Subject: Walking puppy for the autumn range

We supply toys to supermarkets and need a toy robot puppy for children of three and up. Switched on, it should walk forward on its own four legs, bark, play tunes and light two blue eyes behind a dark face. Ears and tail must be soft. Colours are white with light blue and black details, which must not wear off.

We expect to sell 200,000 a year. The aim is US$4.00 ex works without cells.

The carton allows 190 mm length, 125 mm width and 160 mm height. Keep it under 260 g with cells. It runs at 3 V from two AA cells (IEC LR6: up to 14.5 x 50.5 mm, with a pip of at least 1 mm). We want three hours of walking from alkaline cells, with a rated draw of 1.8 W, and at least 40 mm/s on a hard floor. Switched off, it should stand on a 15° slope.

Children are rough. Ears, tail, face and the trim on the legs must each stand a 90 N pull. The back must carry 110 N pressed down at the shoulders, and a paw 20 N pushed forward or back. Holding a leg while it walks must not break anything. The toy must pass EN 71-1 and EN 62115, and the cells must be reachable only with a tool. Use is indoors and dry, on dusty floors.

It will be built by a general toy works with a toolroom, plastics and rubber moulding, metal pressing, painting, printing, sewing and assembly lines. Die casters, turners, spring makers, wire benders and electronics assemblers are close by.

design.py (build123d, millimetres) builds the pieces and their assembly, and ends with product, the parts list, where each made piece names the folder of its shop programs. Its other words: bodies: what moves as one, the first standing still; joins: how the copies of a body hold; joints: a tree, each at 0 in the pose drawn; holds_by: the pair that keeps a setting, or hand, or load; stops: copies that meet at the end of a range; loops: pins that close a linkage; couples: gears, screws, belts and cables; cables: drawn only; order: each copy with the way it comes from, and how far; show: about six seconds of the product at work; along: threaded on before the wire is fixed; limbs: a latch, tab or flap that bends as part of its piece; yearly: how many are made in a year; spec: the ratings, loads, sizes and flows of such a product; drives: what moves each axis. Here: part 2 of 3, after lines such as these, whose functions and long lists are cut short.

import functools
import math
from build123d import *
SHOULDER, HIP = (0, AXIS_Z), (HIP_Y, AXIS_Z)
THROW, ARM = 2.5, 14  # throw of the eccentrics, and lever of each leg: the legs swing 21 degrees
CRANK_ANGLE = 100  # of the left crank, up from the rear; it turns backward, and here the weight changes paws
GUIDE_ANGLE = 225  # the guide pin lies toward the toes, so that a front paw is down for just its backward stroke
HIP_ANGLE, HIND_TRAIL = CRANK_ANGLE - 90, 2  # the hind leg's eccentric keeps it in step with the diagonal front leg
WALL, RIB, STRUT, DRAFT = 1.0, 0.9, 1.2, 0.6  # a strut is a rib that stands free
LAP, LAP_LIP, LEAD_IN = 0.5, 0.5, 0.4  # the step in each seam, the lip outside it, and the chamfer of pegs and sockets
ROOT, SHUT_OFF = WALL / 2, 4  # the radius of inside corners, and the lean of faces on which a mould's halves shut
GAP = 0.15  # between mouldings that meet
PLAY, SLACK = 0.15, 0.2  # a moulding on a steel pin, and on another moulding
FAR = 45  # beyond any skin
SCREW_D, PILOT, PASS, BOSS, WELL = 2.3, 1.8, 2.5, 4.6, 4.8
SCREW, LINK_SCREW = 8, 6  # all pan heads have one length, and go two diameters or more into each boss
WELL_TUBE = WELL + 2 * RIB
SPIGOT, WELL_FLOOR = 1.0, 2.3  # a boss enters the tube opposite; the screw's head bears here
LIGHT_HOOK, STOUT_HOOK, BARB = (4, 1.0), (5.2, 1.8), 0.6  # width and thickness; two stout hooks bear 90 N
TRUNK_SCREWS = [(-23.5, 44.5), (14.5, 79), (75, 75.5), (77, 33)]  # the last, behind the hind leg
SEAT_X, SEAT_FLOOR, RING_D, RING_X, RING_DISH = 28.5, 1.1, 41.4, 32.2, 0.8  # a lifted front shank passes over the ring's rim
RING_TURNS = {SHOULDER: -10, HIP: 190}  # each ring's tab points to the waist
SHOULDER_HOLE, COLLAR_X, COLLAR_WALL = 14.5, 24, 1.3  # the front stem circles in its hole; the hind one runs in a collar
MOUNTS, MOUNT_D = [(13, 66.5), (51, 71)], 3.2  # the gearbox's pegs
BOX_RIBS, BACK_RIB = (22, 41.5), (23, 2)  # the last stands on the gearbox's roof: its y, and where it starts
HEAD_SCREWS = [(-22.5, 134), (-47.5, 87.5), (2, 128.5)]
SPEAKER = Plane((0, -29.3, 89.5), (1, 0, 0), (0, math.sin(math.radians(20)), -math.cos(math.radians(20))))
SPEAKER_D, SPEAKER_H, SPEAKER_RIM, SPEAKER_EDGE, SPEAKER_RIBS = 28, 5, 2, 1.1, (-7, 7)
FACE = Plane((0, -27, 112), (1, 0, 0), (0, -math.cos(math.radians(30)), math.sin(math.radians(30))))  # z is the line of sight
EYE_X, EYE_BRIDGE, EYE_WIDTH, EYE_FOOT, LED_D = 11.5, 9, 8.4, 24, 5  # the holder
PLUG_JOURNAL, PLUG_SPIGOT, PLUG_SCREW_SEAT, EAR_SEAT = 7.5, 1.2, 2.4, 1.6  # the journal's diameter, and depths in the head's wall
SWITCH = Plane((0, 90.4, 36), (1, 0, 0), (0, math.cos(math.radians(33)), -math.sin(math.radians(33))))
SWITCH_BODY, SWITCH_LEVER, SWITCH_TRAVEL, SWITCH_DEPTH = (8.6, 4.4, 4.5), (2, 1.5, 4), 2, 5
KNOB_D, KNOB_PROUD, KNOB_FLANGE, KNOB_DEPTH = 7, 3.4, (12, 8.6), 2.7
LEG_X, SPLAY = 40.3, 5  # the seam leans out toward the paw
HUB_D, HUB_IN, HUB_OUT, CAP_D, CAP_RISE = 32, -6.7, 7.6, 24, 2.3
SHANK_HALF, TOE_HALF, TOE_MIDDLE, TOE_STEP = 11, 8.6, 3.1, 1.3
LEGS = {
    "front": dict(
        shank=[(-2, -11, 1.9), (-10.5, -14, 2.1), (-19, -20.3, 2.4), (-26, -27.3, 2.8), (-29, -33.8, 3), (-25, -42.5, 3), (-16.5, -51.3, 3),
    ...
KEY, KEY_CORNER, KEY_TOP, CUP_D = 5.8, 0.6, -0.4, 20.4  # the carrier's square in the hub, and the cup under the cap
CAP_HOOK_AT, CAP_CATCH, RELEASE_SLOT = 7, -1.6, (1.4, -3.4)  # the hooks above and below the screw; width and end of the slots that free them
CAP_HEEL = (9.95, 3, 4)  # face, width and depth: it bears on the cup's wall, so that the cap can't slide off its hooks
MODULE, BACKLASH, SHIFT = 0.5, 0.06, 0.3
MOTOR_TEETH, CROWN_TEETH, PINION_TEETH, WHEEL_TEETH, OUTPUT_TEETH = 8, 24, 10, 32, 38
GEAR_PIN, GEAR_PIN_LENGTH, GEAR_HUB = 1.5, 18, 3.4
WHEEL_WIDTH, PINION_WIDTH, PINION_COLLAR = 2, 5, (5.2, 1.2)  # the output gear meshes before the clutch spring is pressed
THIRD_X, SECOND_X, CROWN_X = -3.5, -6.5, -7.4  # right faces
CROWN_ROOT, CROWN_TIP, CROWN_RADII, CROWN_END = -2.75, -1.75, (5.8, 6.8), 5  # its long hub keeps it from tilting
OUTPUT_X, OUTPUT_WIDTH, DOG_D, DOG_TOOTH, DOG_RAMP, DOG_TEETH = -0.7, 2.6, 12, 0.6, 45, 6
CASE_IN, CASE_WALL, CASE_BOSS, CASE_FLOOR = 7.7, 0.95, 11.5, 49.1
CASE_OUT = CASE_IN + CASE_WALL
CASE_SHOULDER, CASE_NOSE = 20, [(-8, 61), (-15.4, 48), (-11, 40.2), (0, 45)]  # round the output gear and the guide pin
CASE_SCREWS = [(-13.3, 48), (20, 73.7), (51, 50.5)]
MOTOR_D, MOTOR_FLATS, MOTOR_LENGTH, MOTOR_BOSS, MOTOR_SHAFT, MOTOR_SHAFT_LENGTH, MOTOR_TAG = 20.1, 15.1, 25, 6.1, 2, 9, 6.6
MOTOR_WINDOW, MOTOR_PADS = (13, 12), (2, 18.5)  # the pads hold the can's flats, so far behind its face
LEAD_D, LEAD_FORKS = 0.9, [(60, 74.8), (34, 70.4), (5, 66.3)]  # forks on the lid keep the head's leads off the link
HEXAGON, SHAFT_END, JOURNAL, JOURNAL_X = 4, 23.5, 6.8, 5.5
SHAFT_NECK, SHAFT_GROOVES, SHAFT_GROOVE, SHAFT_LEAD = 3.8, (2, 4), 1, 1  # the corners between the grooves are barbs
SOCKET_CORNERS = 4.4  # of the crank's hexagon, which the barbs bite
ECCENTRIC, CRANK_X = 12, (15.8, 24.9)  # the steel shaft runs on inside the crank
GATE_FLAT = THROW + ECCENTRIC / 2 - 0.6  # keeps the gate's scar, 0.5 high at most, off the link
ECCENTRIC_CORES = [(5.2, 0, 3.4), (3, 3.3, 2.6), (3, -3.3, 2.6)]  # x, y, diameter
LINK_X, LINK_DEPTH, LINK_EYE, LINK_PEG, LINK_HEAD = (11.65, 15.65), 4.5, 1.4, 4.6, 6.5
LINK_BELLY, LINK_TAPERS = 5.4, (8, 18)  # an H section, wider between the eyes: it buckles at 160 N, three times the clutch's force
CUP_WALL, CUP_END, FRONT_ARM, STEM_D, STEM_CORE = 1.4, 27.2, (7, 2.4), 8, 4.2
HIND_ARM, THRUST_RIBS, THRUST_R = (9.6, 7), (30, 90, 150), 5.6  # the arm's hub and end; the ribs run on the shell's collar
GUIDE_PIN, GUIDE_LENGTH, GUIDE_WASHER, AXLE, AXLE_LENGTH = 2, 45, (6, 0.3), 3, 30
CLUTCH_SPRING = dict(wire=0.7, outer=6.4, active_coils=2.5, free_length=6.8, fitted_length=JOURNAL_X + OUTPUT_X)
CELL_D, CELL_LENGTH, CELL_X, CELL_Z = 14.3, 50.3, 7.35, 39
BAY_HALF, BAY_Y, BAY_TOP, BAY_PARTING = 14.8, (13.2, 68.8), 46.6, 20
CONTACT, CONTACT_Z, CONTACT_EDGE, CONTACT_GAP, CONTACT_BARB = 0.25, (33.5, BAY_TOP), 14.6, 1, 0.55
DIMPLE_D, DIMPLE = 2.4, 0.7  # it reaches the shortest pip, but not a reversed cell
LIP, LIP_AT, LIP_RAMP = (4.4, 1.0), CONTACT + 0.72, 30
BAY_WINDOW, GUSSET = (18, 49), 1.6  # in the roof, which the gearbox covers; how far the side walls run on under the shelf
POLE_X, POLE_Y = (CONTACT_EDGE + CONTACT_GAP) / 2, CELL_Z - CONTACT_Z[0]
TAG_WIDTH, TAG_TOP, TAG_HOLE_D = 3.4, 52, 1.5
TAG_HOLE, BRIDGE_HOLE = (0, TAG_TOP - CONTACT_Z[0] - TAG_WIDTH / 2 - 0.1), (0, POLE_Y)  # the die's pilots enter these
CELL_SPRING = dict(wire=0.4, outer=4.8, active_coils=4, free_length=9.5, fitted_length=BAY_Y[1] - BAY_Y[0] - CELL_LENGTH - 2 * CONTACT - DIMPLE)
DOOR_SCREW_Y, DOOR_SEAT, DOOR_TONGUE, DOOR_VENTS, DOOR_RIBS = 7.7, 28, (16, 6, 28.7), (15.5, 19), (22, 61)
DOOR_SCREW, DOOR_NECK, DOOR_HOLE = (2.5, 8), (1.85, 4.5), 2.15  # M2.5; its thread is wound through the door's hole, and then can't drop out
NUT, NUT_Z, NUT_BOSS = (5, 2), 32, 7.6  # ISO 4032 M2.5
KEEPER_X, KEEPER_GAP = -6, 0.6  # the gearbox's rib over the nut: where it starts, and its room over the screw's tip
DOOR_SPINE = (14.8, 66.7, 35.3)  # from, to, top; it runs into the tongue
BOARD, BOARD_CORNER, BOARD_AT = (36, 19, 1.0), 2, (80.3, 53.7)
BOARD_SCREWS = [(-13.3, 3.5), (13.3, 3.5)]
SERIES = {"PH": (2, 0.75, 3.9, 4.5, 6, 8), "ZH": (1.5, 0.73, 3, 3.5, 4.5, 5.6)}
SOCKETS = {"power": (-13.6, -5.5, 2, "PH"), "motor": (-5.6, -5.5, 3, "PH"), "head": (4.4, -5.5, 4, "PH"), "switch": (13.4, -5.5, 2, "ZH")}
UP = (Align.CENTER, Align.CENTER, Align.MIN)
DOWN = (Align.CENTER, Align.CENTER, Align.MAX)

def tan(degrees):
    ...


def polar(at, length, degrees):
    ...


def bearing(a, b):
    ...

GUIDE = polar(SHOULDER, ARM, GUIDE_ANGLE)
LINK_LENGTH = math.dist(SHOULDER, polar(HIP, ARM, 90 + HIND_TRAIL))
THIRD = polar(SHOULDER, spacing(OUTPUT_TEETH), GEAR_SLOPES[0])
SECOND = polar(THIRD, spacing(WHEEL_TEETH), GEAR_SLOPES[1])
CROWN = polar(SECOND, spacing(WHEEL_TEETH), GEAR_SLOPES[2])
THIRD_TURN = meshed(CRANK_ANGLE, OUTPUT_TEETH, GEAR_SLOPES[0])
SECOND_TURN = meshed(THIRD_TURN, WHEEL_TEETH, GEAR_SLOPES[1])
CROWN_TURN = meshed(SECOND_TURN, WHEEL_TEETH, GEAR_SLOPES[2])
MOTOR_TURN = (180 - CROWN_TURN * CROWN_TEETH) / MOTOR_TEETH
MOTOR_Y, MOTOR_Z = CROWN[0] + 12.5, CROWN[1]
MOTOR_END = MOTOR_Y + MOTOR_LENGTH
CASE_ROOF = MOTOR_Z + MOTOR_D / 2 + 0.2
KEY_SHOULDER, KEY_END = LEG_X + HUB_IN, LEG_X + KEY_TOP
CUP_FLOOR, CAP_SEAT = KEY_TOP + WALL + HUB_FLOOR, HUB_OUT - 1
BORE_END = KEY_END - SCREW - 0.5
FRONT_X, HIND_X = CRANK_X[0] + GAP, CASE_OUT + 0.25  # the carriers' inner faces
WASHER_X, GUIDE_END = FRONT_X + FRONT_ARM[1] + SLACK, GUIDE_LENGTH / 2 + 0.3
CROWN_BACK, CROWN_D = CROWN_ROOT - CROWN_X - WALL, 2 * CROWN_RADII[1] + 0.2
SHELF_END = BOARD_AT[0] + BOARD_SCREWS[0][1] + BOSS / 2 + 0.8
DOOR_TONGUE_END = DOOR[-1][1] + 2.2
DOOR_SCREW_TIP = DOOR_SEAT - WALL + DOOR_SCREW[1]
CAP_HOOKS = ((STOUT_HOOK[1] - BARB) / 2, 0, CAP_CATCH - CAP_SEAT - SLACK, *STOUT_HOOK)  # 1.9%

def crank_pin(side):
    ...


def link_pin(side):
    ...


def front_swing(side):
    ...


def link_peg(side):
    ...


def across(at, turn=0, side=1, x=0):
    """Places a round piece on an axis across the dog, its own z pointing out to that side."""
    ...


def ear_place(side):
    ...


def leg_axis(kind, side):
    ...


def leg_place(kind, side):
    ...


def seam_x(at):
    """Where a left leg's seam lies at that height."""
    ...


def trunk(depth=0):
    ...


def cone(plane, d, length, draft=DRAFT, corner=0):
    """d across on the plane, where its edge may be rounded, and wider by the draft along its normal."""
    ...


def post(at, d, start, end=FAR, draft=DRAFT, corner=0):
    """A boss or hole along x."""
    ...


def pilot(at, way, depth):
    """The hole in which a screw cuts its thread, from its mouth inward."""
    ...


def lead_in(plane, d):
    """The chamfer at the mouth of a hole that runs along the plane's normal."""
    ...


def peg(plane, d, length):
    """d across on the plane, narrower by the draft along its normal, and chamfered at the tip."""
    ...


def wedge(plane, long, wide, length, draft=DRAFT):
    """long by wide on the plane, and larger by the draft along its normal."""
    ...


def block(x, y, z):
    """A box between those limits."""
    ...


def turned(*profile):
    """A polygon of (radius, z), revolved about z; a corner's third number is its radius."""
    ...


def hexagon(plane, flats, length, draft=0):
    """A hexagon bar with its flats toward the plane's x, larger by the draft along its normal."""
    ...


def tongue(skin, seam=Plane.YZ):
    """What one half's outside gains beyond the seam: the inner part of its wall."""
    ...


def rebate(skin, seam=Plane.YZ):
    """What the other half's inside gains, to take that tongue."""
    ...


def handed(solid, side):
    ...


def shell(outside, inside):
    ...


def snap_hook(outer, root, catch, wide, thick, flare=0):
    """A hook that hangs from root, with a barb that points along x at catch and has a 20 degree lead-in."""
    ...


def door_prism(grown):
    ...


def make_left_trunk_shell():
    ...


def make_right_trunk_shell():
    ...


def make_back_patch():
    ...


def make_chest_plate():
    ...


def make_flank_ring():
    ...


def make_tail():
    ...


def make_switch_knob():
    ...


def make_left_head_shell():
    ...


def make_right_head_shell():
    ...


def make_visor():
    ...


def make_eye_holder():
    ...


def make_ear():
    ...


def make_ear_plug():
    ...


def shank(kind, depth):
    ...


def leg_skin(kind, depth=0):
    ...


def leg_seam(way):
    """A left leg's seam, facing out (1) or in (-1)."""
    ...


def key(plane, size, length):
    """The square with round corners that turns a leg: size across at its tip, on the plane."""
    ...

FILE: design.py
def leg_halves(kind, way, side):
    """The outer (1) or inner (-1) shell of a leg: a screw in the paw and one under the cap close them."""
    screw, centre, skin = LEGS[kind]["screw"], (0, 0), functools.partial(shank, kind)
    seam, floor, socket = seam_x(screw), KEY_TOP + WALL, Plane((KEY_TOP, 0, 0), (0, 1, 0), (-1, 0, 0))
    outer, root, catch, wide, thick = CAP_HOOKS
    hooks, ledge = (CAP_HOOK_AT, -CAP_HOOK_AT), outer + 0.1
    skirts = [wedge(Plane(across((ledge + STRUT / 2 + 0.04, z), x=CAP_CATCH)), STRUT, wide, floor - CAP_CATCH + 0.5) for z in hooks]
    with BuildPart() as outside:
        add(leg_skin(kind))
        split(bisect_by=leg_seam(way))
        if way > 0:  # the seam's tongue, the cap's seat and cup, and the skirts that its hooks catch
            add([tongue(skin, leg_seam(way)), post(screw, BOSS - 0.1, seam + 1, seam - SPIGOT, -DRAFT), *skirts])
            add([post(centre, CAP_D + GAP, CAP_SEAT, draft=0), post(centre, CUP_D, CUP_FLOOR, draft=2, corner=ROOT)], mode=Mode.SUBTRACT)
        else:  # the square socket
            add(key(socket.offset(-WALL), KEY + 2 * WALL, 2))
            add(post(screw, WELL, seam - WELL_FLOOR, -FAR), mode=Mode.SUBTRACT)
            mouth = wedge(socket.offset(KEY_TOP - HUB_IN - LEAD_IN), KEY, KEY, 1, 45)
            add([key(socket, KEY + 0.05, -HUB_IN), mouth], mode=Mode.SUBTRACT)
    with BuildPart() as inside:
        add(leg_skin(kind, LEGS[kind]["wall"]))
        if way > 0:
            r, under = CUP_D / 2 + WALL, CAP_SEAT - WALL
            cup = turned((0, floor), (r, floor, ROOT + WALL), (r + (under - floor) * tan(2), under, ROOT), (CAP_D / 2 + WALL, under),
                         (CAP_D / 2 + WALL + (FAR - under) * tan(2), FAR), (0, FAR))
            add([across(centre, -90) * cup, *skirts], mode=Mode.SUBTRACT)
            add(post(screw, BOSS, seam - SPIGOT - 0.5) - pilot((seam - 2, *screw), (1, 0, 0), 2 * SHANK_HALF), mode=Mode.SUBTRACT)
            add([block((0, CUP_FLOOR + 0.2), (outer - thick - BARB - SLACK, ledge - 0.01), (z - wide / 2 - SLACK, z + wide / 2 + SLACK)) for z in hooks])
        else:
            add(rebate(skin, leg_seam(way)))
            add(key(socket.offset(-WALL - 0.2), KEY + 2 * WALL + 0.1, 2 - HUB_IN), mode=Mode.SUBTRACT)
            add(post(screw, WELL_TUBE, seam + 0.5, -FAR) - post(screw, BOSS + GAP, seam - SPIGOT, seam + 1, 3), mode=Mode.SUBTRACT)
            add(post(screw, PASS, seam + 1, seam - WELL_FLOOR - 1, 0))
            # two pins pushed in from the rear free both hooks, and their slopes lift the cap
            add([wedge(Plane(across((HUB_D / 2 - 2, z), x=RELEASE_SLOT[1])), 6, RELEASE_SLOT[0], 5) for z in hooks])
        add(post(centre, PASS, KEY_TOP - 1, CUP_FLOOR + 1, 0))
    return handed(outside.part, side), handed(inside.part, side)


def make_left_front_outer_shell():
    return shell(*leg_halves("front", 1, 1))


def make_left_front_inner_shell():
    return shell(*leg_halves("front", -1, 1))


def make_right_front_outer_shell():
    return shell(*leg_halves("front", 1, -1))


def make_right_front_inner_shell():
    return shell(*leg_halves("front", -1, -1))


def make_left_hind_outer_shell():
    return shell(*leg_halves("hind", 1, 1))


def make_left_hind_inner_shell():
    return shell(*leg_halves("hind", -1, 1))


def make_right_hind_outer_shell():
    return shell(*leg_halves("hind", 1, -1))


def make_right_hind_inner_shell():
    return shell(*leg_halves("hind", -1, -1))


def make_hub_cap():
    r, top = CAP_D / 2, 1 + CAP_RISE
    wide, thick = STOUT_HOOK
    hooks = [(0, CAP_HOOK_AT), (0, -CAP_HOOK_AT)]
    with BuildPart() as dish:  # hollow but for two pads that the hooks stand on
        with BuildSketch(Plane.XZ):
            with BuildLine():
                TangentArc((0, top - WALL), (r - WALL, 0.3), tangent=(1, 0))
                Polyline((r - WALL, 0.3), (r - WALL, 0), (0, 0), (0, top - WALL))
            make_face()
        revolve(axis=Axis.Z)
        with Locations(*hooks):
            Box(thick + BARB + 0.3, wide + 0.4, top, align=UP, mode=Mode.SUBTRACT)
    with BuildPart() as cap:
        with BuildSketch(Plane.XZ):
            with BuildLine():
                TangentArc((0, top), (r, 1), tangent=(1, 0))
                Polyline((r, 1), (r, 0), (0, 0), (0, top))
            make_face()
        revolve(axis=Axis.Z)
        add(dish.part, mode=Mode.SUBTRACT)
        with Locations(*hooks):
            add(snap_hook(*CAP_HOOKS, flare=0.4))
        face, broad, deep = CAP_HEEL
        add(wedge(Plane((STRUT / 2 - face, 0, -deep)), STRUT, broad, deep + 1.3))
    return cap.part


# ---- Drive
def half_tooth(teeth, shift, radius):
    """Half the angle that an involute tooth fills at that radius, in degrees."""
    pitch, pressure = MODULE * teeth / 2, math.radians(20)
    here = math.acos(min(pitch * math.cos(pressure) / radius, 1))
    thick = MODULE * (math.pi / 2 + 2 * shift * math.tan(pressure)) - BACKLASH
    return math.degrees(thick / (2 * pitch) + math.tan(pressure) - pressure - math.tan(here) + here)


def gear_outline(teeth, shift, addendum=1):
    pitch = MODULE * teeth / 2
    root, tip = pitch + MODULE * (shift - 1.25), pitch + MODULE * (shift + addendum)
    start = max(pitch * math.cos(math.radians(20)), root + 0.1)
    flank = [(r, half_tooth(teeth, shift, r)) for r in (start, (start + tip) / 2, tip)]
    with BuildSketch() as outline:
        with BuildLine():
            for k in range(teeth):
                turn, step = 360 * k / teeth, 360 / teeth
                rise, fall = ([polar((0, 0), r, turn + way * half) for r, half in flank] for way in (-1, 1))
                ThreePointArc(*rise)
                Line(rise[-1], fall[-1])
                ThreePointArc(*fall)
                Polyline(fall[0], polar((0, 0), root, turn + flank[0][1]), polar((0, 0), root, turn + step - flank[0][1]), polar((0, 0), start, turn + step - flank[0][1]))
        make_face()
    return outline.sketch


def make_motor_pinion():
    with BuildPart() as pinion:
        Cylinder(PINION_COLLAR[0] / 2, PINION_COLLAR[1], align=DOWN)  # the collar keeps the press fit from splitting the teeth
        extrude(gear_outline(MOTOR_TEETH, SHIFT, 0.9), 3.8, dir=(0, 0, 1))
        Cylinder(MOTOR_SHAFT / 2 - 0.025, 10, mode=Mode.SUBTRACT)
    return pinion.part


def make_crown_gear():
    root, tip = CROWN_ROOT - CROWN_X, CROWN_TIP - CROWN_X
    with BuildPart() as tooth:  # at each radius it is the rack that rolls on the motor's pinion
        for r in CROWN_RADII:
            rolls = r * MOTOR_TEETH / CROWN_TEETH
            lean = math.tan(math.acos(MODULE * MOTOR_TEETH / 2 * math.cos(math.radians(20)) / rolls))
            half = rolls * math.radians(180 / MOTOR_TEETH - half_tooth(MOTOR_TEETH, SHIFT, rolls)) - BACKLASH
            foot, crest = half + (-CROWN_ROOT - rolls) * lean, half - (rolls + CROWN_TIP) * lean
            with BuildSketch(Plane.YZ.offset(r)):
                Polygon((-foot, root), (foot, root), (crest, tip), (-crest, tip), align=None)
        loft()
    with BuildPart() as gear:
        extrude(gear_outline(PINION_TEETH, SHIFT, 0.9), CROWN_BACK, dir=(0, 0, 1))
        with Locations((0, 0, root)):
            Cylinder(CROWN_D / 2, WALL, align=DOWN)
            add(cone(Plane.XY, GEAR_HUB, CROWN_END - CROWN_ROOT, -DRAFT))
        with PolarLocations(0, CROWN_TEETH):
            add(tooth.part)
        Cylinder((GEAR_PIN + PLAY) / 2, 30, mode=Mode.SUBTRACT)
    return gear.part


def make_compound_gear():
    with BuildPart() as gear:
        extrude(gear_outline(WHEEL_TEETH, -SHIFT), WHEEL_WIDTH, dir=(0, 0, 1))
        extrude(gear_outline(PINION_TEETH, SHIFT, 0.9), WHEEL_WIDTH + PINION_WIDTH, dir=(0, 0, 1))
        Cylinder((GEAR_PIN + PLAY) / 2, 20, mode=Mode.SUBTRACT)
    return gear.part


def dog_teeth(base, grown=0, end_room=0):
    """Radial ridges whose greased ramps ride out of their grooves at 0.08 to 0.13 N m; the motor stalls at 0.27."""
    deep = DOG_TOOTH + grown
    foot = 0.3 + deep / tan(DOG_RAMP)
    with BuildPart() as ridge:
        with BuildSketch(Plane.YZ.offset(DOG_D / 2 - 2.6 - end_room)):
            Polygon((-0.3, base - deep), (0.3, base - deep), (foot, base), (-foot, base), align=None)
        extrude(amount=2.3 + 2 * end_room, dir=(1, 0, 0))
    return [Rot(0, 0, 360 * k / DOG_TEETH) * ridge.part for k in range(DOG_TEETH)]


def make_output_gear():
    with BuildPart() as gear:
        extrude(gear_outline(OUTPUT_TEETH, -SHIFT), OUTPUT_WIDTH, dir=(0, 0, 1))
        add(dog_teeth(OUTPUT_WIDTH, 0.05, SLACK), mode=Mode.SUBTRACT)  # the grooves' square ends stand clear of the dog's ridges
        Cylinder(HEXAGON / math.sqrt(3) + PLAY / 2, 20, mode=Mode.SUBTRACT)
    return gear.part


def make_clutch_dog():
    long = JOURNAL_X - OUTPUT_X - OUTPUT_WIDTH
    with BuildPart() as dog:
        Cylinder(DOG_D / 2, 1.6, align=UP)
        Cylinder(JOURNAL / 2, long, align=UP)
        add(dog_teeth(0))
        add(hexagon(Plane.XY, HEXAGON + PLAY, long), mode=Mode.SUBTRACT)
    return dog.part


def coil(wire, outer, fitted_length, **rest):
    with BuildPart() as spring:
        Cylinder(outer / 2, fitted_length, align=UP)
        Cylinder(outer / 2 - wire, fitted_length, align=UP, mode=Mode.SUBTRACT)
    return spring.part


def make_clutch_spring():
    return coil(**CLUTCH_SPRING)


def make_crank_shaft():
    with BuildPart() as shaft:
        with BuildSketch():
            RegularPolygon(HEXAGON / 2, 6, major_radius=False)
        extrude(amount=SHAFT_END)
        r, neck = HEXAGON * 0.6, SHAFT_NECK / 2
        add(turned((neck, SHAFT_END), (r, SHAFT_END - SHAFT_LEAD), (r, SHAFT_END)), mode=Mode.SUBTRACT)
        for back in SHAFT_GROOVES:
            z = SHAFT_END - back
            add(turned((neck, z), (r, z), (r, z - SHAFT_GROOVE), (neck, z - SHAFT_GROOVE)), mode=Mode.SUBTRACT)
        mirror(about=Plane.XY)
    return shaft.part


def eccentric_cores(mouth, floor):
    return [cone(Plane((x, y, mouth), z_dir=(0, 0, floor - mouth)), d, abs(floor - mouth), -DRAFT) for x, y, d in ECCENTRIC_CORES]


def make_crank():
    """The eccentric that a front leg rides on."""
    inner, outer = CRANK_X
    with BuildPart() as crank:
        add(peg(Plane((THROW, 0, inner)), ECCENTRIC, outer - inner))
        socket = hexagon(Plane.XY, HEXAGON - 0.06, SHAFT_END) & cone(Plane.XY, SOCKET_CORNERS, SHAFT_END, 0)
        add([socket, lead_in(Plane.XY.offset(inner), HEXAGON), *eccentric_cores(inner, SHAFT_END)], mode=Mode.SUBTRACT)
    return crank.part


def make_hip_eccentric():
    """It drives the link, and its hub is the shaft's journal in the gearbox."""
    inner, outer = LINK_X[0], CRANK_X[0]
    with BuildPart() as eccentric:
        add(cone(Plane((THROW, 0, inner)), ECCENTRIC - 0.08, outer - inner))
        add(peg(Plane.XY.offset(inner).reverse(), JOURNAL, inner - JOURNAL_X))
        waist = Plane.XY.offset(inner).rotated((0, 0, HIP_ANGLE - CRANK_ANGLE))
        add([hexagon(plane, HEXAGON + 0.08, outer, DRAFT) for plane in (waist, waist.reverse())], mode=Mode.SUBTRACT)
        add(eccentric_cores(outer, inner + WALL), mode=Mode.SUBTRACT)
        split(bisect_by=Plane.YZ.offset(GATE_FLAT), keep=Keep.BOTTOM)
    return eccentric.part


def make_side_link():
    eyes, half = ((0, ECCENTRIC), (LINK_LENGTH, LINK_PEG)), (LINK_X[1] - LINK_X[0]) / 2
    near, far = LINK_TAPERS
    start, end = (ECCENTRIC + LINK_DEPTH) / 2, LINK_LENGTH - (LINK_PEG + LINK_DEPTH) / 2
    with BuildPart() as link:
        with BuildSketch():
            with Locations((LINK_LENGTH / 2, 0)):
                Rectangle(LINK_LENGTH, LINK_DEPTH)
            for x, pin in eyes:
                with Locations((x, 0)):
                    Circle(pin / 2 + LINK_EYE)
                    Circle((pin + SLACK) / 2, mode=Mode.SUBTRACT)
        extrude(amount=LINK_BELLY / 2)
        with BuildSketch(Plane.XZ):
            Polygon((-ECCENTRIC, 0), (LINK_LENGTH + LINK_PEG, 0), (LINK_LENGTH + LINK_PEG, half), (LINK_LENGTH - near, half),
                    (LINK_LENGTH - far, LINK_BELLY / 2), (far + THROW, LINK_BELLY / 2), (near + 2 * THROW, half), (-ECCENTRIC, half), align=None)
        extrude(amount=ECCENTRIC, both=True, mode=Mode.INTERSECT)
        with BuildSketch(Plane.XY.offset(RIB / 2)):
            with Locations(((start + end) / 2, 0)):
                SlotOverall(end - start, LINK_DEPTH - 2 * WALL)
        extrude(amount=LINK_BELLY, mode=Mode.SUBTRACT)
        mirror(about=Plane.XY)
    return link.part


def stem(root, turn=0):
    """A carrier's stem, which ends in the square for the leg."""
    with BuildPart() as piece:
        add(cone(Plane((0, 0, KEY_SHOULDER), z_dir=(0, 0, -1)), STEM_D, KEY_SHOULDER - root))
        add(key(Plane.XY.offset(KEY_END).rotated((0, 0, turn)).reverse(), KEY, KEY_END - KEY_SHOULDER))
        chamfer(piece.edges().group_by(Axis.Z)[-1], LEAD_IN)
        add(pilot((0, 0, KEY_END), (0, 0, -1), KEY_END - BORE_END + 0.5), mode=Mode.SUBTRACT)
    return piece.part


def make_front_carrier():
    """A cup on the crank, with an arm whose slot slides on the guide pin. Its square stands at 45 degrees, and so suits either side."""
    bore, floor, (wide, thick) = (ECCENTRIC + SLACK) / 2, CRANK_X[1] + 0.1, FRONT_ARM
    taper, reach = (floor - FRONT_X) * tan(DRAFT), ARM + THROW
    with BuildPart() as piece:
        add(stem(CUP_END, 270 - GUIDE_ANGLE))
        add(turned((0, FRONT_X), (bore + CUP_WALL, FRONT_X), (bore + CUP_WALL - taper - 0.03, CUP_END), (STEM_D / 2 + 0.6, CUP_END), (STEM_D / 2 - 0.2, CUP_END + 0.8), (0, CUP_END + 0.8)))
        with BuildSketch(Plane.XY.offset(FRONT_X)):
            Polygon((-bore, 0), (-wide / 2, -reach), (wide / 2, -reach), (bore, 0), align=None)
            with Locations((0, -reach)):
                Circle(wide / 2)
            with Locations((0, -ARM)):
                SlotCenterToCenter(2 * THROW + 0.6, GUIDE_PIN + SLACK, rotation=90, mode=Mode.SUBTRACT)
        extrude(amount=thick, dir=(0, 0, 1))
        add([cone(Plane.XY.offset(FRONT_X), 2 * bore, floor - FRONT_X, -DRAFT), lead_in(Plane.XY.offset(FRONT_X), 2 * bore),
             cone(Plane.XY.offset(floor), STEM_CORE, BORE_END - floor, -DRAFT)], mode=Mode.SUBTRACT)
    return piece.part


def make_hind_carrier():
    """It runs on the axle and in the shell's collar; the link is screwed on the peg of its arm."""
    (hub, end), face, floor = HIND_ARM, LINK_X[0] - GAP, AXLE_LENGTH / 2 + SLACK
    with BuildPart() as piece:
        add(stem(face))
        with BuildSketch(Plane.XY.offset(HIND_X)):
            Circle(hub / 2)
            Polygon((-hub / 2, 0), (hub / 2, 0), (end / 2, ARM), (-end / 2, ARM), align=None)
            with Locations((0, ARM)):
                Circle(end / 2)
        extrude(amount=face - HIND_X, dir=(0, 0, 1))
        add(peg(Plane((0, ARM, face)), LINK_PEG, CRANK_X[0] - face))
        for turn in THRUST_RIBS:
            top = Plane((*polar((0, 0), THRUST_R - 1, turn), COLLAR_X - SLACK), (*polar((0, 0), 1, turn), 0), (0, 0, -1))
            add(wedge(top, 2, STRUT, COLLAR_X - SLACK - HIND_X))
        add([pilot((0, ARM, CRANK_X[0]), (0, 0, -1), CRANK_X[0]), lead_in(Plane.XY.offset(HIND_X), AXLE + PLAY),
             cone(Plane((0, 0, floor), z_dir=(0, 0, -1)), AXLE + PLAY, floor), cone(Plane.XY.offset(floor), AXLE - 0.2, BORE_END - floor, -DRAFT)], mode=Mode.SUBTRACT)
    return piece.part


def case_outline(grown):
    """The gearbox's room as seen from the side, grown all round."""
    r = MODULE * (OUTPUT_TEETH / 2 + 1) + 0.5
    rear, floor, roof = MOTOR_END + 0.2, CASE_FLOOR, CASE_ROOF
    with BuildSketch() as outline:
        Polygon(*CASE_NOSE, (0, floor), (rear, floor), (rear, roof), (CASE_SHOULDER, roof), align=None)
        with Locations(SHOULDER):
            Circle(r)
        fillet([v for v in outline.vertices() if math.dist((v.X, v.Y), SHOULDER) > r + 0.1], 1.2)
        if grown:
            offset(amount=grown, kind=Kind.INTERSECTION)
    return outline.sketch


def case_fittings(way):
    """Bosses and mounting pegs on one outer face of the gearbox."""
    def out(at, d, top):
        return peg(Plane((*at, way * (CASE_OUT - ROOT)), z_dir=(0, 0, way)), d + 2 * ROOT * tan(DRAFT), top - CASE_OUT + ROOT)
    return [out(SHOULDER, JOURNAL + 3.4, CASE_BOSS), out(GUIDE, GUIDE_PIN + 3, FRONT_X - SLACK), *(out(at, MOUNT_D, CASE_OUT + 3.5) for at in MOUNTS),
            *(out(at, GEAR_HUB + 0.6, GEAR_PIN_LENGTH / 2 + SLACK + WALL) for at in (THIRD, SECOND, CROWN))]


def motor_pads(way):
    return [block((MOTOR_Y + y - 0.75, MOTOR_Y + y + 0.75), (MOTOR_Z - 5, MOTOR_Z + 5), sorted((way * MOTOR_FLATS / 2, way * CASE_OUT))) for y in MOTOR_PADS]


def case_openings(way):
    """The bores of crank, hip axle and guide pin, which widen to the left, and a window through which the motor cools."""
    bores = ((SHOULDER, JOURNAL + PLAY, CASE_BOSS), (HIP, AXLE + PLAY, CASE_OUT), (GUIDE, GUIDE_PIN + 0.1, FRONT_X))
    window = wedge(Plane((MOTOR_Y + sum(MOTOR_PADS) / 2, MOTOR_Z - 3.5, way * (CASE_IN - 0.1)), (1, 0, 0), (0, 0, way)), *MOTOR_WINDOW, 3)
    return [window, *(cone(Plane((*at, CASE_IN - 0.1 if way > 0 else -end - 0.1)), d, 10) for at, d, end in bores)]


def gear_spans():
    """Each gear's axle, and the faces between which it runs."""
    long = WHEEL_WIDTH + PINION_WIDTH
    return [(THIRD, THIRD_X, THIRD_X + long), (SECOND, SECOND_X, SECOND_X + long), (CROWN, CROWN_X, CROWN_END)]


def pin_seats(way):
    """They hold each gear's pin by its end, and open toward the gear."""
    end = way * (GEAR_PIN_LENGTH / 2 + SLACK)
    seats = [cone(Plane((*at, end), z_dir=(0, 0, -way)), GEAR_PIN + 0.05, GEAR_PIN_LENGTH) for at, low, high in gear_spans()]
    return seats + [lead_in(Plane((*at, high + SLACK)), GEAR_PIN) for at, low, high in gear_spans() if way > 0]

def motor_notches():
    """Open toward the lid, for the motor's front boss, and for its rear boss and tags."""
    def notch(y, wide, lean):
        with BuildPart() as slot:
            with BuildSketch(Plane((y, MOTOR_Z, CASE_IN), (1, 0, 0), (0, 0, -1))):
                Rectangle(4, wide + 0.25)
            extrude(amount=CASE_IN + MOTOR_BOSS / 2 + 0.05, taper=lean)
        return slot.part
    return [notch(MOTOR_Y - 1, MOTOR_BOSS + 0.1, DRAFT), notch(MOTOR_END + 0.7, 2 * MOTOR_TAG + 2.5, SHUT_OFF)]


def gearbox_case_halves():
    def tapered(sketch, depth):
        """From the rim down to the floor."""
        return Pos(0, 0, CASE_IN) * Solid.extrude_taper(sketch.face(), (0, 0, depth), DRAFT).mirror(Plane.XY)

    def standing(at, d, top):
        return cone(Plane((*at, top), z_dir=(0, 0, -1)), d, top + CASE_OUT)

    def wall(at, long, high):
        with BuildSketch() as foot:
            with Locations(at):
                Rectangle(long + 0.3, high + 0.3)
        return Pos(0, 0, -CASE_IN) * Solid.extrude_taper(foot.sketch.face(), (0, 0, 2 * CASE_IN - 1.2), DRAFT)

    with BuildPart() as outside:
        add(tapered(case_outline(CASE_WALL), CASE_IN + CASE_OUT))
        fillet(outside.edges().group_by(Axis.Z)[0], ROOT + CASE_WALL)
        add(case_fittings(-1))
        foot = DOOR_SCREW_TIP + KEEPER_GAP  # a rib keeps the door's nut in its pocket, and backs it as the screw starts
        add(wedge(Plane((DOOR_SCREW_Y, (foot + CASE_FLOOR) / 2, KEEPER_X)), RIB, CASE_FLOOR - foot, CASE_IN - KEEPER_X))
        fillet([edge for edge in outside.edges(Select.NEW) if edge.bounding_box().size.Z > CASE_IN], ROOT)
    with BuildPart() as inside:
        add(tapered(case_outline(0), 2 * CASE_IN))
        add([wall((MOTOR_Y - GAP - WALL / 2, MOTOR_Z), WALL, MOTOR_D + 2 * (GAP + WALL)),
             wall((MOTOR_Y + 2, MOTOR_Z - MOTOR_D / 2 - GAP - WALL / 2), 6, WALL),
             wall((MOTOR_END - 8, (CASE_FLOOR + MOTOR_Z - MOTOR_D / 2) / 2 - 0.4), WALL, MOTOR_Z - MOTOR_D / 2 - CASE_FLOOR + 0.5),
             *(standing(at, BOSS, CASE_IN) for at in CASE_SCREWS)], mode=Mode.SUBTRACT)
        upright = [edge for edge in inside.edges(Select.NEW) if edge.bounding_box().size.Z > CASE_IN]
        fillet([*upright, *inside.edges().group_by(Axis.Z)[0]], ROOT)
        add([*motor_pads(-1), *(standing(at, GEAR_HUB, low - 0.03) for at, low, high in gear_spans())], mode=Mode.SUBTRACT)
        add(motor_notches())
        add([pilot((*at, CASE_IN), (0, 0, -1), 2 * CASE_IN) for at in CASE_SCREWS])
        add([*pin_seats(-1), *case_openings(-1)])
    return outside.part, inside.part


def make_gearbox_case():
    return shell(*gearbox_case_halves())


def make_gearbox_lid():
    with BuildPart() as lid:
        with BuildSketch(Plane.XY.offset(CASE_IN)):
            add(case_outline(CASE_WALL))
        extrude(amount=CASE_WALL, dir=(0, 0, 1))
        add([*case_fittings(1), *motor_pads(1)])
        for at, low, high in gear_spans():
            add(cone(Plane((*at, high + SLACK)), GEAR_HUB, CASE_IN - high - SLACK))
        boss = MOTOR_BOSS / 2 + 0.02  # a tongue shuts the notch over the motor's front boss
        add(wedge(Plane((MOTOR_Y - 0.15 - WALL / 2, MOTOR_Z, boss)), WALL, MOTOR_BOSS - 0.1, CASE_IN - boss))
        for y, z in LEAD_FORKS:
            add([wedge(Plane((y, z + way * (LEAD_D + STRUT + 0.2) / 2, CASE_OUT + 4.6)).reverse(), 1.6, STRUT, 4.6) for way in (1, -1)])
        with BuildSketch(Plane.XY.offset(CASE_IN)):  # a lip that locates the lid, at the gears' end
            add(case_outline(-0.08))
            add(case_outline(-0.08 - RIB), mode=Mode.SUBTRACT)
            with Locations(CASE_SCREWS[1]):
                Circle(BOSS / 2 + 2 * ROOT + 0.3, mode=Mode.SUBTRACT)
            with Locations((Vector(GUIDE) + Vector(CASE_SCREWS[0])) / 2):
                Circle(BOSS + ROOT + 1.5, mode=Mode.SUBTRACT)
            with Locations((MOTOR_END, MOTOR_Z)):
                Rectangle(2 * MOTOR_LENGTH + 4, 2 * MOTOR_D, mode=Mode.SUBTRACT)
        extrude(amount=1, dir=(0, 0, -1))
        with Locations(*[(*at, CASE_IN) for at in CASE_SCREWS]):
            Cylinder(PASS / 2, 4, mode=Mode.SUBTRACT)
        add([*pin_seats(1), *case_openings(1)], mode=Mode.SUBTRACT)
    return lid.part


# ---- Battery bay and board
def bay_lip(x, y, way):
    """A contact slides behind it; its ramp leads a cell's shoulder in."""
    foot = Plane((x, y + way * LIP_AT, CONTACT_Z[0]))
    ramp = Pos(0, way * (SLACK - LIP[1] / 2)) * Rot(-way * LIP_RAMP, 0, 0) * block((-5, 5), sorted((0, 3 * way)), (-1, 5))
    return wedge(foot, *LIP, BAY_TOP - CONTACT_Z[0] + 1) - foot.location * ramp


def shelf_underside():
    """The room under the board's shelf; its front leans, and leaves a gusset on each side wall."""
    return wedge(Plane((0, BAY_Y[1] + WALL + GUSSET + FAR / 2, BAY_TOP)).reverse(), 2 * FAR, FAR, BAY_TOP - BAY_PARTING, SHUT_OFF)


def battery_box_halves():
    middle, long, top = sum(BAY_Y) / 2, BAY_Y[1] - BAY_Y[0], BAY_TOP + WALL
    boss_top, wide = DOOR_SCREW_TIP, 2 * BAY_HALF

    def rising(x, y, size, to):
        """From below the belly up to a top of that size."""
        return wedge(Plane((x, y, to)).reverse(), *size, to - BAY_PARTING)

    with BuildPart() as outside:
        add(rising(0, middle, (wide + 2 * WALL - 0.1, long + 2 * WALL - 0.2), top))
        fillet(outside.edges().group_by(Axis.Z)[-1].filter_by(Axis.Y), ROOT + WALL)
        add([rising(0, y, (wide + 2 * WALL + 4, RIB), top) for y in (BOX_RIBS[0] + 1.5, BOX_RIBS[1] - 1.5)])
        fillet([edge for edge in outside.edges(Select.NEW) if edge.bounding_box().size.Z > CELL_D], ROOT)
        add(cone(Plane((0, DOOR_SCREW_Y, boss_top), z_dir=(0, 0, -1)), NUT_BOSS, boss_top - BAY_PARTING))
        add(rising(0, DOOR_SCREW_Y + 3.8, (NUT[0], 2.4), boss_top))
        fillet([edge for edge in outside.edges(Select.NEW) if edge.center().Y > DOOR_SCREW_Y + NUT_BOSS / 2], ROOT)
        add(hexagon(Plane((0, DOOR_SCREW_Y, NUT_Z), (0, 1, 0), (0, 0, 1)), NUT[0] - 0.06, 5), mode=Mode.SUBTRACT)
        add(rising(0, (BAY_Y[1] + SHELF_END) / 2, (wide + 2 * WALL - 0.1, SHELF_END - BAY_Y[1]), top))
        for x, y in BOARD_SCREWS:
            add(cone(Plane((x, BOARD_AT[0] + y, BOARD_AT[1]), z_dir=(0, 0, -1)), BOSS, BOARD_AT[1] - top))
    with BuildPart() as inside:
        add(rising(0, middle, (wide, long), BAY_TOP))
        fillet(inside.edges().group_by(Axis.Z)[-1].filter_by(Axis.Y), ROOT)  # the contacts stand in the corners at the ends
        for y, way in zip(BAY_Y, (1, -1)):
            add([bay_lip(x, y, way) for x in (-BAY_HALF, BAY_HALF, *([0] if way < 0 else []))], mode=Mode.SUBTRACT)
            roots = [edge for edge in inside.edges(Select.NEW) if edge.length > CELL_D / 2 and way * (edge.center().Y - y) > LIP_AT]
            fillet(roots, ROOT)
        add(block((0.27 - CONTACT_GAP, CONTACT_GAP - 0.27), (BAY_Y[1] - 1, BAY_Y[1] + 1), (CONTACT_Z[0] + 1, BAY_TOP + 1)), mode=Mode.SUBTRACT)
        add(block((-30, 30), (0, 95), (BAY_PARTING, 40)) - trunk(WALL + 0.05))
        add(rising(0, middle, BAY_WINDOW, top + 1))
        add([rising(0, BAY_Y[1] + WALL + 15.3, (wide, 30), BAY_TOP), shelf_underside()])
        add(rising(0, BAY_Y[1] + WALL + 15.45, (19, 30), top + 1))
        add(block((-9, 9), (0, BAY_Y[0] - WALL - 0.3), (BAY_PARTING, DOOR_SEAT)))
        add(block((-DOOR_TONGUE[0] / 2 - 0.3, DOOR_TONGUE[0] / 2 + 0.3), (BAY_Y[1] - 1, BAY_Y[1] + 3), (BAY_PARTING, DOOR_TONGUE[2] + 0.3)))
        add(cone(Plane((0, DOOR_SCREW_Y, DOOR_SEAT)), DOOR_SCREW[0] + 0.4, NUT_Z - DOOR_SEAT + 1, -DRAFT))
        for x, y in BOARD_SCREWS:
            add(pilot((x, BOARD_AT[0] + y, BAY_TOP), (0, 0, 1), SCREW))
        for x in (POLE_X, -POLE_X):
            add(block((x - TAG_WIDTH / 2 - 0.1, x + TAG_WIDTH / 2 + 0.1), (BAY_Y[1] - 1, BAY_Y[1]), (BAY_TOP, top + 1)))
    return outside.part, inside.part


def make_battery_box():
    return shell(*battery_box_halves())


def battery_door_halves():
    wide, long, top = DOOR_TONGUE
    tongue = (DOOR_TONGUE_END - long, DOOR_TONGUE_END)
    with BuildPart() as outside:
        add(door_prism(0) & trunk())
        add(block((-wide / 2, wide / 2), tongue, (BAY_PARTING, CELL_Z)) & trunk(WALL + 0.1))
        add(cone(Plane((0, DOOR_SCREW_Y, DOOR_SEAT - WALL), z_dir=(0, 0, -1)), WELL, 10), mode=Mode.SUBTRACT)
    with BuildPart() as inside:
        add(trunk(WALL))
        add(block((-wide / 2, wide / 2), (tongue[0], tongue[1] + 1), (BAY_PARTING, top)), mode=Mode.SUBTRACT)
        add(cone(Plane((0, DOOR_SCREW_Y, DOOR_SEAT), z_dir=(0, 0, -1)), WELL_TUBE, 10), mode=Mode.SUBTRACT)
        for y in DOOR_RIBS:  # the cells lie on them
            with BuildSketch(Plane((0, y, BAY_PARTING))):
                Rectangle(3 * CELL_X, RIB + 0.25)
            extrude(amount=CELL_Z - CELL_D / 2 - BAY_PARTING, taper=DRAFT, mode=Mode.SUBTRACT)
        front, rear, crest = DOOR_SPINE  # between the cells; it bears their weight in a fall
        add(wedge(Plane((0, (front + rear) / 2, crest)).reverse(), WALL, rear - front, crest - BAY_PARTING), mode=Mode.SUBTRACT)
        fillet(inside.faces().sort_by(SortBy.AREA)[-1].inner_wires().edges(), ROOT)
        add(cone(Plane((0, DOOR_SCREW_Y, BAY_PARTING)), DOOR_HOLE, 10, 0))
        with BuildSketch(Plane.XY.offset(BAY_PARTING)):
            with Locations(*[(x, y) for x in (10, -10) for y in DOOR_VENTS]):
                SlotOverall(6, 1.5)
        extrude(amount=12)
    return outside.part, inside.part


def make_battery_door():
    return shell(*battery_door_halves())


def barbed_edge(x):
    """x across the bay, y up from the plate's lower edge; a corner's third number is its radius. The barb bites into the slot."""
    return [(x, 0, 0.6), (x, 5.5, 0.5), (x + CONTACT_BARB, 6.3, 0.5), (x, 9, 0.5), (x, CONTACT_Z[1] - CONTACT_Z[0], 0.6)]


def both_edges(half):
    return [*half, *[(-x, y, r) for x, y, r in reversed(half)]]


def terminal_outline():
    high, top = CONTACT_Z[1] - CONTACT_Z[0], TAG_TOP - CONTACT_Z[0]
    return both_edges([*barbed_edge(CONTACT_EDGE - POLE_X), (TAG_WIDTH / 2, high, 0.3), (TAG_WIDTH / 2, top, 1)])


def bridge_outline():
    return both_edges(barbed_edge(CONTACT_EDGE))


def contact(outline, poles, hole):
    """Each pole has a dimple, which meets a cell's pip or centres a spring."""
    def dimple(base):
        return Solid.make_cone(DIMPLE_D / 2 + DIMPLE, DIMPLE_D / 2, DIMPLE, Plane.XY.offset(base))
    with BuildPart() as plate:
        with BuildSketch() as blank:
            Polygon(*[corner[:2] for corner in outline], align=None)
            for x, y, r in outline:
                fillet(blank.vertices().sort_by_distance((x, y, 0))[0], r)
            with Locations(hole):
                Circle(TAG_HOLE_D / 2, mode=Mode.SUBTRACT)
        extrude(amount=CONTACT)
        with Locations(*[(x, POLE_Y) for x in poles]):
            add(dimple(CONTACT))
            add(dimple(0), mode=Mode.SUBTRACT)
    return plate.part


def make_terminal_contact():
    return contact(terminal_outline(), [0], TAG_HOLE)


def make_bridge_contact():
    return contact(bridge_outline(), [POLE_X, -POLE_X], BRIDGE_HOLE)


def make_cell_spring():
    return coil(**CELL_SPRING)


def socket_pins(x, ways, series):
    return [x + SERIES[series][0] * (k - (ways - 1) / 2) for k in range(ways)]


def make_sound_board():
    with BuildPart() as board:
        with BuildSketch():
            RectangleRounded(*BOARD[:2], BOARD_CORNER)
            with Locations(*BOARD_SCREWS):
                Circle(PASS / 2, mode=Mode.SUBTRACT)
            for x, y, ways, series in SOCKETS.values():
                with Locations(*[(pin, y) for pin in socket_pins(x, ways, series)]):
                    Circle(SERIES[series][1] / 2, mode=Mode.SUBTRACT)
        extrude(amount=BOARD[2])
    return board.part


# ---- Bought parts
def pan_head_screw(*shank):
    with BuildPart() as screw:
        add(turned(*shank, (2.2, 1.1), (1.45, 1.9), (0, 1.9)))
        with BuildSketch(Plane.XY.offset(1.9)):
            Rectangle(2.4, 0.55)
            Rectangle(0.55, 2.4)
        extrude(amount=-1.1, mode=Mode.SUBTRACT)
    return screw.part


def tapping_shank(length):
    return (0, -length), (0.25, -length), (SCREW_D / 2, 1.8 - length), (SCREW_D / 2, 0)


def make_tapping_screw():
    return pan_head_screw(*tapping_shank(SCREW), (2.2, 0))


def make_link_screw():
    return pan_head_screw(*tapping_shank(LINK_SCREW), (LINK_HEAD / 2, 0), (LINK_HEAD / 2, 0.5), (2.2, 0.5))


def make_door_screw():
    (d, length), (neck, free) = DOOR_SCREW, DOOR_NECK
    return pan_head_screw((0, -length), (d / 2 - 0.3, -length), (d / 2, 0.3 - length), (d / 2, -free), (neck / 2, -free), (neck / 2, 0), (2.2, 0))


def make_door_nut():
    flats, high = NUT
    with BuildPart() as nut:
        with BuildSketch():
            RegularPolygon(flats / 2, 6, major_radius=False)
        extrude(amount=high)
        add(turned((DOOR_SCREW[0] / 2, 0), (flats / 2, 0), (3, 0.4), (3, high - 0.4), (flats / 2, high), (DOOR_SCREW[0] / 2, high)), mode=Mode.INTERSECT)
    return nut.part


def make_guide_washer():
    with BuildPart() as washer:
        Cylinder(GUIDE_WASHER[0] / 2, GUIDE_WASHER[1], align=UP)
        Cylinder(GUIDE_PIN / 2 - 0.02, 1, mode=Mode.SUBTRACT)
    return washer.part


def make_dowel_pin(d, length):
    with BuildPart() as pin:
        Cylinder(d / 2, length, align=UP)
        chamfer(pin.edges().filter_by(GeomType.CIRCLE), d / 10)
    return pin.part


def make_cell():
    r = CELL_D / 2
    return turned((0, 0), (r - 0.4, 0), (r, 0.5), (r, CELL_LENGTH - 1.7), (r - 0.4, CELL_LENGTH - 1.2), (2.55, CELL_LENGTH - 1.2), (2.55, CELL_LENGTH), (0, CELL_LENGTH))


def make_led():
    with BuildPart() as led:
        Cylinder(LED_D / 2, 8.6, align=UP)
        fillet(led.edges().sort_by(Axis.Z)[-1], LED_D / 2 - 0.1)
        Cylinder(2.9, 1, align=UP)
        with Locations((1.25, 0), (-1.25, 0)):
            Box(0.5, 0.5, 4, align=DOWN)
    return led.part


def make_motor():
    with BuildPart() as motor:
        for less, top, length in ((0, 0, MOTOR_LENGTH - 5), (1, 5 - MOTOR_LENGTH, 5)):  # can and end cap
            with BuildSketch(Plane.XY.offset(top)):
                Circle((MOTOR_D - less) / 2)
                Rectangle(MOTOR_D, MOTOR_FLATS - less, mode=Mode.INTERSECT)
            extrude(amount=-length)
        fillet(motor.faces().sort_by(Axis.Z)[-1].edges(), 0.9)
        Cylinder(MOTOR_BOSS / 2, 1.6, align=UP)
        Cylinder(MOTOR_SHAFT / 2 + 0.02, 5.2, mode=Mode.SUBTRACT)
        with Locations((0, 0, -MOTOR_LENGTH)):
            Cylinder(MOTOR_BOSS / 2, 1.5, align=DOWN)
            with Locations((MOTOR_TAG, 0), (-MOTOR_TAG, 0)):
                Box(0.4, 2, 3, align=DOWN)
    return motor.part


def make_motor_shaft():
    with BuildPart() as shaft:
        with Locations((0, 0, -2.5)):
            Cylinder(MOTOR_SHAFT / 2, MOTOR_SHAFT_LENGTH + 2.5, align=UP)
        chamfer(shaft.edges().group_by(Axis.Z)[-1], 0.2)
    return shaft.part


def make_speaker():
    r, inner = SPEAKER_D / 2, SPEAKER_D / 2 - SPEAKER_RIM
    with BuildPart() as speaker:
        add(turned((0, -0.8), (4.8, -1.8), (inner - 1, -0.4), (inner, -0.4), (inner, 0), (r, 0), (r, -SPEAKER_EDGE), (inner, -SPEAKER_EDGE),
                   (11, -3.1), (6.75, -3.1), (6.75, -SPEAKER_H), (0, -SPEAKER_H)))
        with Locations((0, -8.9, -3.1)):  # solder pads
            Box(5, 3.6, 0.7, align=DOWN)
    return speaker.part


def make_switch_body():
    with BuildPart() as body:
        Box(*SWITCH_BODY, align=DOWN)
        Box(SWITCH_LEVER[0] + SWITCH_TRAVEL + 0.1, SWITCH_LEVER[1] + 0.2, 1, align=DOWN, mode=Mode.SUBTRACT)
        with Locations(*[(x, 0, -SWITCH_BODY[2]) for x in (-SWITCH_TRAVEL, 0, SWITCH_TRAVEL)]):
            Box(0.6, 0.4, 3.2, align=DOWN)
    return body.part


def make_switch_lever():
    with BuildPart() as lever:
        with Locations((0, 0, -0.95)):
            Box(*SWITCH_LEVER[:2], SWITCH_LEVER[2] + 0.95, align=UP)
    return lever.part


def make_socket(ways, series):
    pitch, hole, ends, wide, high, top = SERIES[series]
    long = ends + pitch * (ways - 1)
    with BuildPart() as socket:
        Box(long, wide, high, align=UP)
        with Locations((0, 0, 1.5)):
            Box(long - 1, wide - 1, high, align=UP, mode=Mode.SUBTRACT)
        with Locations((0, wide / 2, 2.5)):  # keyway
            Box(1.3, 2, high, align=UP, mode=Mode.SUBTRACT)
        with Locations(*[(x, 0) for x in socket_pins(0, ways, series)]):
            Cylinder((hole - PLAY) / 2, 2.8, align=DOWN)
    return socket.part


def make_plug(ways, series):
    pitch, hole, ends, wide, high, top = SERIES[series]
    long = ends + pitch * (ways - 1)
    with BuildPart() as plug:
        with Locations((0, 0, 1.5)):
            Box(long - 0.94, wide - 1, top - 1.5, align=UP)
        with Locations((0, wide / 2 - 0.5, 2.7)):  # key
            Box(1.2, 1, top - 2.7, align=UP)
        with Locations((0, 0, top)):
            Box(long, wide, 0.9, align=DOWN)
    return plug.part


# ---- Assembly
SIDES = (1, -1)
FOUR_LEGS = [(kind, side) for kind in LEGS for side in SIDES]
MOTOR = Plane((0, MOTOR_Y, MOTOR_Z), (0, 0, 1), (0, -1, 0))
BOARD_PLACE = Pos(0, *BOARD_AT)
FORWARD, REARWARD = Rot(90, 0, 0), Rot(-90, 0, 0)  # turn a piece's z along the dog


def socket_place(name):
    return BOARD_PLACE * Pos(*SOCKETS[name][:2], BOARD[2])


def paw_screw_place(kind, side):
    screw = LEGS[kind]["screw"]
    return leg_place(kind, side) * across(screw, 0, -side, WELL_FLOOR - seam_x(screw))


if __name__ == "__main__":
    ring, cap, ear, plug, led, cell = make_flank_ring(), make_hub_cap(), make_ear(), make_ear_plug(), make_led(), make_cell()
    compound, crank, link, front, hind = make_compound_gear(), make_crank(), make_side_link(), make_front_carrier(), make_hind_carrier()
    gear_pin, terminal, spring = make_dowel_pin(GEAR_PIN, GEAR_PIN_LENGTH), make_terminal_contact(), make_cell_spring()
    eccentric, screw, link_screw, washer = make_hip_eccentric(), make_tapping_screw(), make_link_screw(), make_guide_washer()
    assembly = Compound(children=[
        make_right_trunk_shell(),  # Right trunk shell-1
        make_left_trunk_shell(),  # Left trunk shell-1
        make_back_patch(),  # Back patch-1
        make_chest_plate(),  # Chest plate-1
        make_tail(),  # Tail-1
        *[across(axis, turn + 90 - 90 * side, side, SEAT_X) * ring for axis, turn in RING_TURNS.items() for side in SIDES],  # Flank ring
        *[across(at, x=WELL_FLOOR) * screw for at in TRUNK_SCREWS],  # Trunk screw
        make_right_head_shell(),  # Right head shell-1
        make_left_head_shell(),  # Left head shell-1
        *[across(at, x=WELL_FLOOR) * screw for at in HEAD_SCREWS],  # Head screw
        FACE.location * make_visor(),  # Visor-1
        FACE.location * make_eye_holder(),  # Eye holder-1
        *[FACE.location * Pos(side * EYE_X, 0, EYE_BRIDGE - 1) * Rot(0, 0, 90) * led for side in SIDES],  # Eye LED
        SPEAKER.location * make_speaker(),  # Speaker-1
        *[ear_place(side) * ear for side in SIDES],  # Ear
        *[ear_place(side) * plug for side in SIDES],  # Ear plug
        *[ear_place(side) * Pos(0, 0, -PLUG_SCREW_SEAT) * Rot(180, 0, 0) * screw for side in SIDES],  # Ear screw
        leg_place("front", 1) * make_left_front_outer_shell(),  # Left front outer shell-1
        leg_place("front", 1) * make_left_front_inner_shell(),  # Left front inner shell-1
        leg_place("front", -1) * make_right_front_outer_shell(),  # Right front outer shell-1
        leg_place("front", -1) * make_right_front_inner_shell(),  # Right front inner shell-1
        leg_place("hind", 1) * make_left_hind_outer_shell(),  # Left hind outer shell-1
        leg_place("hind", 1) * make_left_hind_inner_shell(),  # Left hind inner shell-1
        leg_place("hind", -1) * make_right_hind_outer_shell(),  # Right hind outer shell-1
        leg_place("hind", -1) * make_right_hind_inner_shell(),  # Right hind inner shell-1
        *[paw_screw_place(kind, side) * screw for kind, side in FOUR_LEGS],  # Paw screw
        *[across(*leg_axis(kind, side), side, LEG_X + CUP_FLOOR) * screw for kind, side in FOUR_LEGS],  # Hub screw
        *[across(*leg_axis(kind, side), side, LEG_X + CAP_SEAT) * Rot(0, 0, 90 - 90 * side) * cap for kind, side in FOUR_LEGS],  # Hub cap
        across((0, 0)) * make_gearbox_case(),  # Gearbox case-1
        across((0, 0)) * make_gearbox_lid(),  # Gearbox lid-1
        *[across(at, x=CASE_OUT) * screw for at in CASE_SCREWS],  # Gearbox screw
        MOTOR.location * make_motor(),  # Motor-1
        MOTOR.location * make_motor_shaft(),  # Motor shaft-1
        MOTOR.location * Pos(0, 0, MOTOR_SHAFT_LENGTH - 3.8) * Rot(0, 0, 90 + MOTOR_TURN) * make_motor_pinion(),  # Motor pinion-1
        *[across(at, x=-GEAR_PIN_LENGTH / 2) * gear_pin for at in (THIRD, SECOND, CROWN)],  # Gear pin
        across(CROWN, CROWN_TURN, x=CROWN_X) * make_crown_gear(),  # Crown gear-1
        across(SECOND, SECOND_TURN, x=SECOND_X) * compound,  # Compound gear-1
        across(THIRD, THIRD_TURN, x=THIRD_X) * compound,  # Compound gear-2
        across(SHOULDER, CRANK_ANGLE, x=OUTPUT_X) * make_output_gear(),  # Output gear-1
        across(SHOULDER, CRANK_ANGLE, x=OUTPUT_X + OUTPUT_WIDTH) * make_clutch_dog(),  # Clutch dog-1
        across(SHOULDER, x=-JOURNAL_X) * make_clutch_spring(),  # Clutch spring-1
        across(SHOULDER, CRANK_ANGLE + 30) * make_crank_shaft(),  # Crank shaft-1
        *[across(SHOULDER, CRANK_ANGLE, side) * crank for side in SIDES],  # Crank
        *[across(SHOULDER, HIP_ANGLE, side) * eccentric for side in SIDES],  # Hip eccentric
        *[across(GUIDE, 0, side, WASHER_X) * washer for side in SIDES],  # Guide washer
        across(GUIDE, x=-GUIDE_LENGTH / 2) * make_dowel_pin(GUIDE_PIN, GUIDE_LENGTH),  # Guide pin-1
        across(HIP, x=-AXLE_LENGTH / 2) * make_dowel_pin(AXLE, AXLE_LENGTH),  # Hip axle-1
        *[across(link_pin(side), bearing(link_pin(side), link_peg(side)) + 90 - 90 * side, side, sum(LINK_X) / 2) * link for side in SIDES],  # Side link
        *[across(link_peg(side), 0, side, CRANK_X[0]) * link_screw for side in SIDES],  # Link screw
        *[across(crank_pin(side), front_swing(side) + GUIDE_ANGLE - 270, side) * front for side in SIDES],  # Front carrier
        *[across(*leg_axis("hind", side), side) * hind for side in SIDES],  # Hind carrier
        make_battery_box(),  # Battery box-1
        make_battery_door(),  # Battery door-1
        Pos(0, DOOR_SCREW_Y, DOOR_SEAT - WALL) * Rot(180, 0, 0) * make_door_screw(),  # Door screw-1
        Pos(0, DOOR_SCREW_Y, NUT_Z) * make_door_nut(),  # Door nut-1
        *[Pos(side * POLE_X, BAY_Y[1], CONTACT_Z[0]) * FORWARD * terminal for side in SIDES],  # Terminal contact
        Pos(0, BAY_Y[0], CONTACT_Z[0]) * Rot(0, 0, 180) * FORWARD * make_bridge_contact(),  # Bridge contact-1
        Pos(POLE_X, BAY_Y[0] + CONTACT, CELL_Z) * REARWARD * spring,  # Cell spring-1
        Pos(-POLE_X, BAY_Y[1] - CONTACT, CELL_Z) * FORWARD * spring,  # Cell spring-2
        Pos(CELL_X, BAY_Y[1] - CONTACT - DIMPLE - CELL_LENGTH, CELL_Z) * REARWARD * cell,  # Cell-1
        Pos(-CELL_X, BAY_Y[0] + CONTACT + DIMPLE + CELL_LENGTH, CELL_Z) * FORWARD * cell,  # Cell-2
        BOARD_PLACE * make_sound_board(),  # Sound board-1
        *[BOARD_PLACE * Pos(*at, BOARD[2]) * screw for at in BOARD_SCREWS],  # Board screw
        socket_place("power") * make_socket(2, "PH"),  # Two-way socket-1
        socket_place("power") * make_plug(2, "PH"),  # Two-way plug-1
        socket_place("motor") * make_socket(3, "PH"),  # Three-way socket-1
        socket_place("motor") * make_plug(3, "PH"),  # Three-way plug-1
        socket_place("head") * make_socket(4, "PH"),  # Four-way socket-1
        socket_place("head") * make_plug(4, "PH"),  # Four-way plug-1
        socket_place("switch") * make_socket(2, "ZH"),  # Small socket-1
        socket_place("switch") * make_plug(2, "ZH"),  # Small plug-1
        SWITCH.offset(-SWITCH_DEPTH).location * make_switch_body(),  # Switch-1
        SWITCH.offset(-SWITCH_DEPTH).location * Pos(-SWITCH_TRAVEL / 2, 0) * make_switch_lever(),  # Switch lever-1
        SWITCH.offset(-KNOB_DEPTH).location * Pos(-SWITCH_TRAVEL / 2, 0) * make_switch_knob(),  # Switch knob-1
    ])


WHITE, BLUE, BLACK, NATURAL = "#f6f6f6 plastic", "#7cc6f2 plastic", "#0c0c0e plastic", "#ece6d4 plastic"
LEG_NAMES = [f"{'left' if side > 0 else 'right'} {kind}" for kind, side in FOUR_LEGS]
CONNECTORS = ["Two-way", "Three-way", "Four-way", "Small"]  # from right to left
LEFT, RIGHT = [1, 0, 0], [-1, 0, 0]
RATIO = CROWN_TEETH / MOTOR_TEETH * (WHEEL_TEETH / PINION_TEETH) ** 2 * OUTPUT_TEETH / PINION_TEETH
MOTOR_NAME = "small brushed DC motor 130, 3 V, 12000 rpm, with knurled 2 mm shaft"
SWITCH_NAME = "slide switch SPDT with solder tags, 8.6 x 4.4, 2 mm travel, 0.1 A"


def made(material, finish, *names):
    return {name: {"folder": name.lower().replace(" ", "_"), "material": material, "finish": finish} for name in names}


def bought(what, *names, **rest):
    return {name: {"bought": what, **rest} for name in names}


def copies(name, count):
    return [f"{name}-{k + 1}" for k in range(count)]


def leg_shell(leg, half):
    return f"{leg.capitalize()} {half} shell-1"


def hinge(name, on, moves, at, x=0, **rest):
    return {"name": name, "type": "hinge", "on": on, "moves": moves, "at": [x, *at], "axis": LEFT, **rest}


def put(names, way=None, travel=None, **rest):
    return {"put": names if isinstance(names, list) else [names], **({"from": list(way), "travel": travel} if way else {}), **rest}


def out(side):
    return LEFT if side > 0 else RIGHT


def wire(colour, *points):
    """A 28 AWG lead through those points of trunk and head."""
    points = [Vector(p) for p in points]
    ways = [(points[min(k + 1, len(points) - 1)] - p).normalized() if k < len(points) - 1 else Vector() for k, p in enumerate(points)]
    ways = [(way + ways[k - 1] if k else way).normalized() for k, way in enumerate(ways)]
    return {"d": LEAD_D, "finish": f"{colour} plastic", "through": [["trunk", list(p), list(way)] for p, way in zip(points, ways)]}


def plug_lead(name, pin):
    """The first two points of a lead, rising out of its plug."""
    x, y, ways, series = SOCKETS[name]
    return [(socket_pins(x, ways, series)[pin], BOARD_AT[0] + y, BOARD_AT[1] + BOARD[2] + SERIES[series][-1] + rise) for rise in (0, 1.5)]


def neck_lead(k):
    """From the board through the forks on the gearbox's lid, and up through the neck."""
    x, (rear, middle, front) = CASE_OUT + 0.6 + k, LEAD_FORKS
    return [*plug_lead("head", k), (x - 2.5, 73, 68), (x, 69.5, 72), (x, rear[0] + 2, rear[1]), (x, MOUNTS[1][0], rear[1]), (x, middle[0] + 2, middle[1]),
            (x, MOUNTS[0][0], middle[1]), (x, front[0] + 2, front[1] + 0.2), (x, front[0] - 2, front[1]), (x - 3, -9 - 0.8 * k, 68),
            (x - 9.5, -11.5 - 1.2 * k, 72), (x - 10, -11 - 1.2 * k, 78), (x - 10.5, -9, 92)]
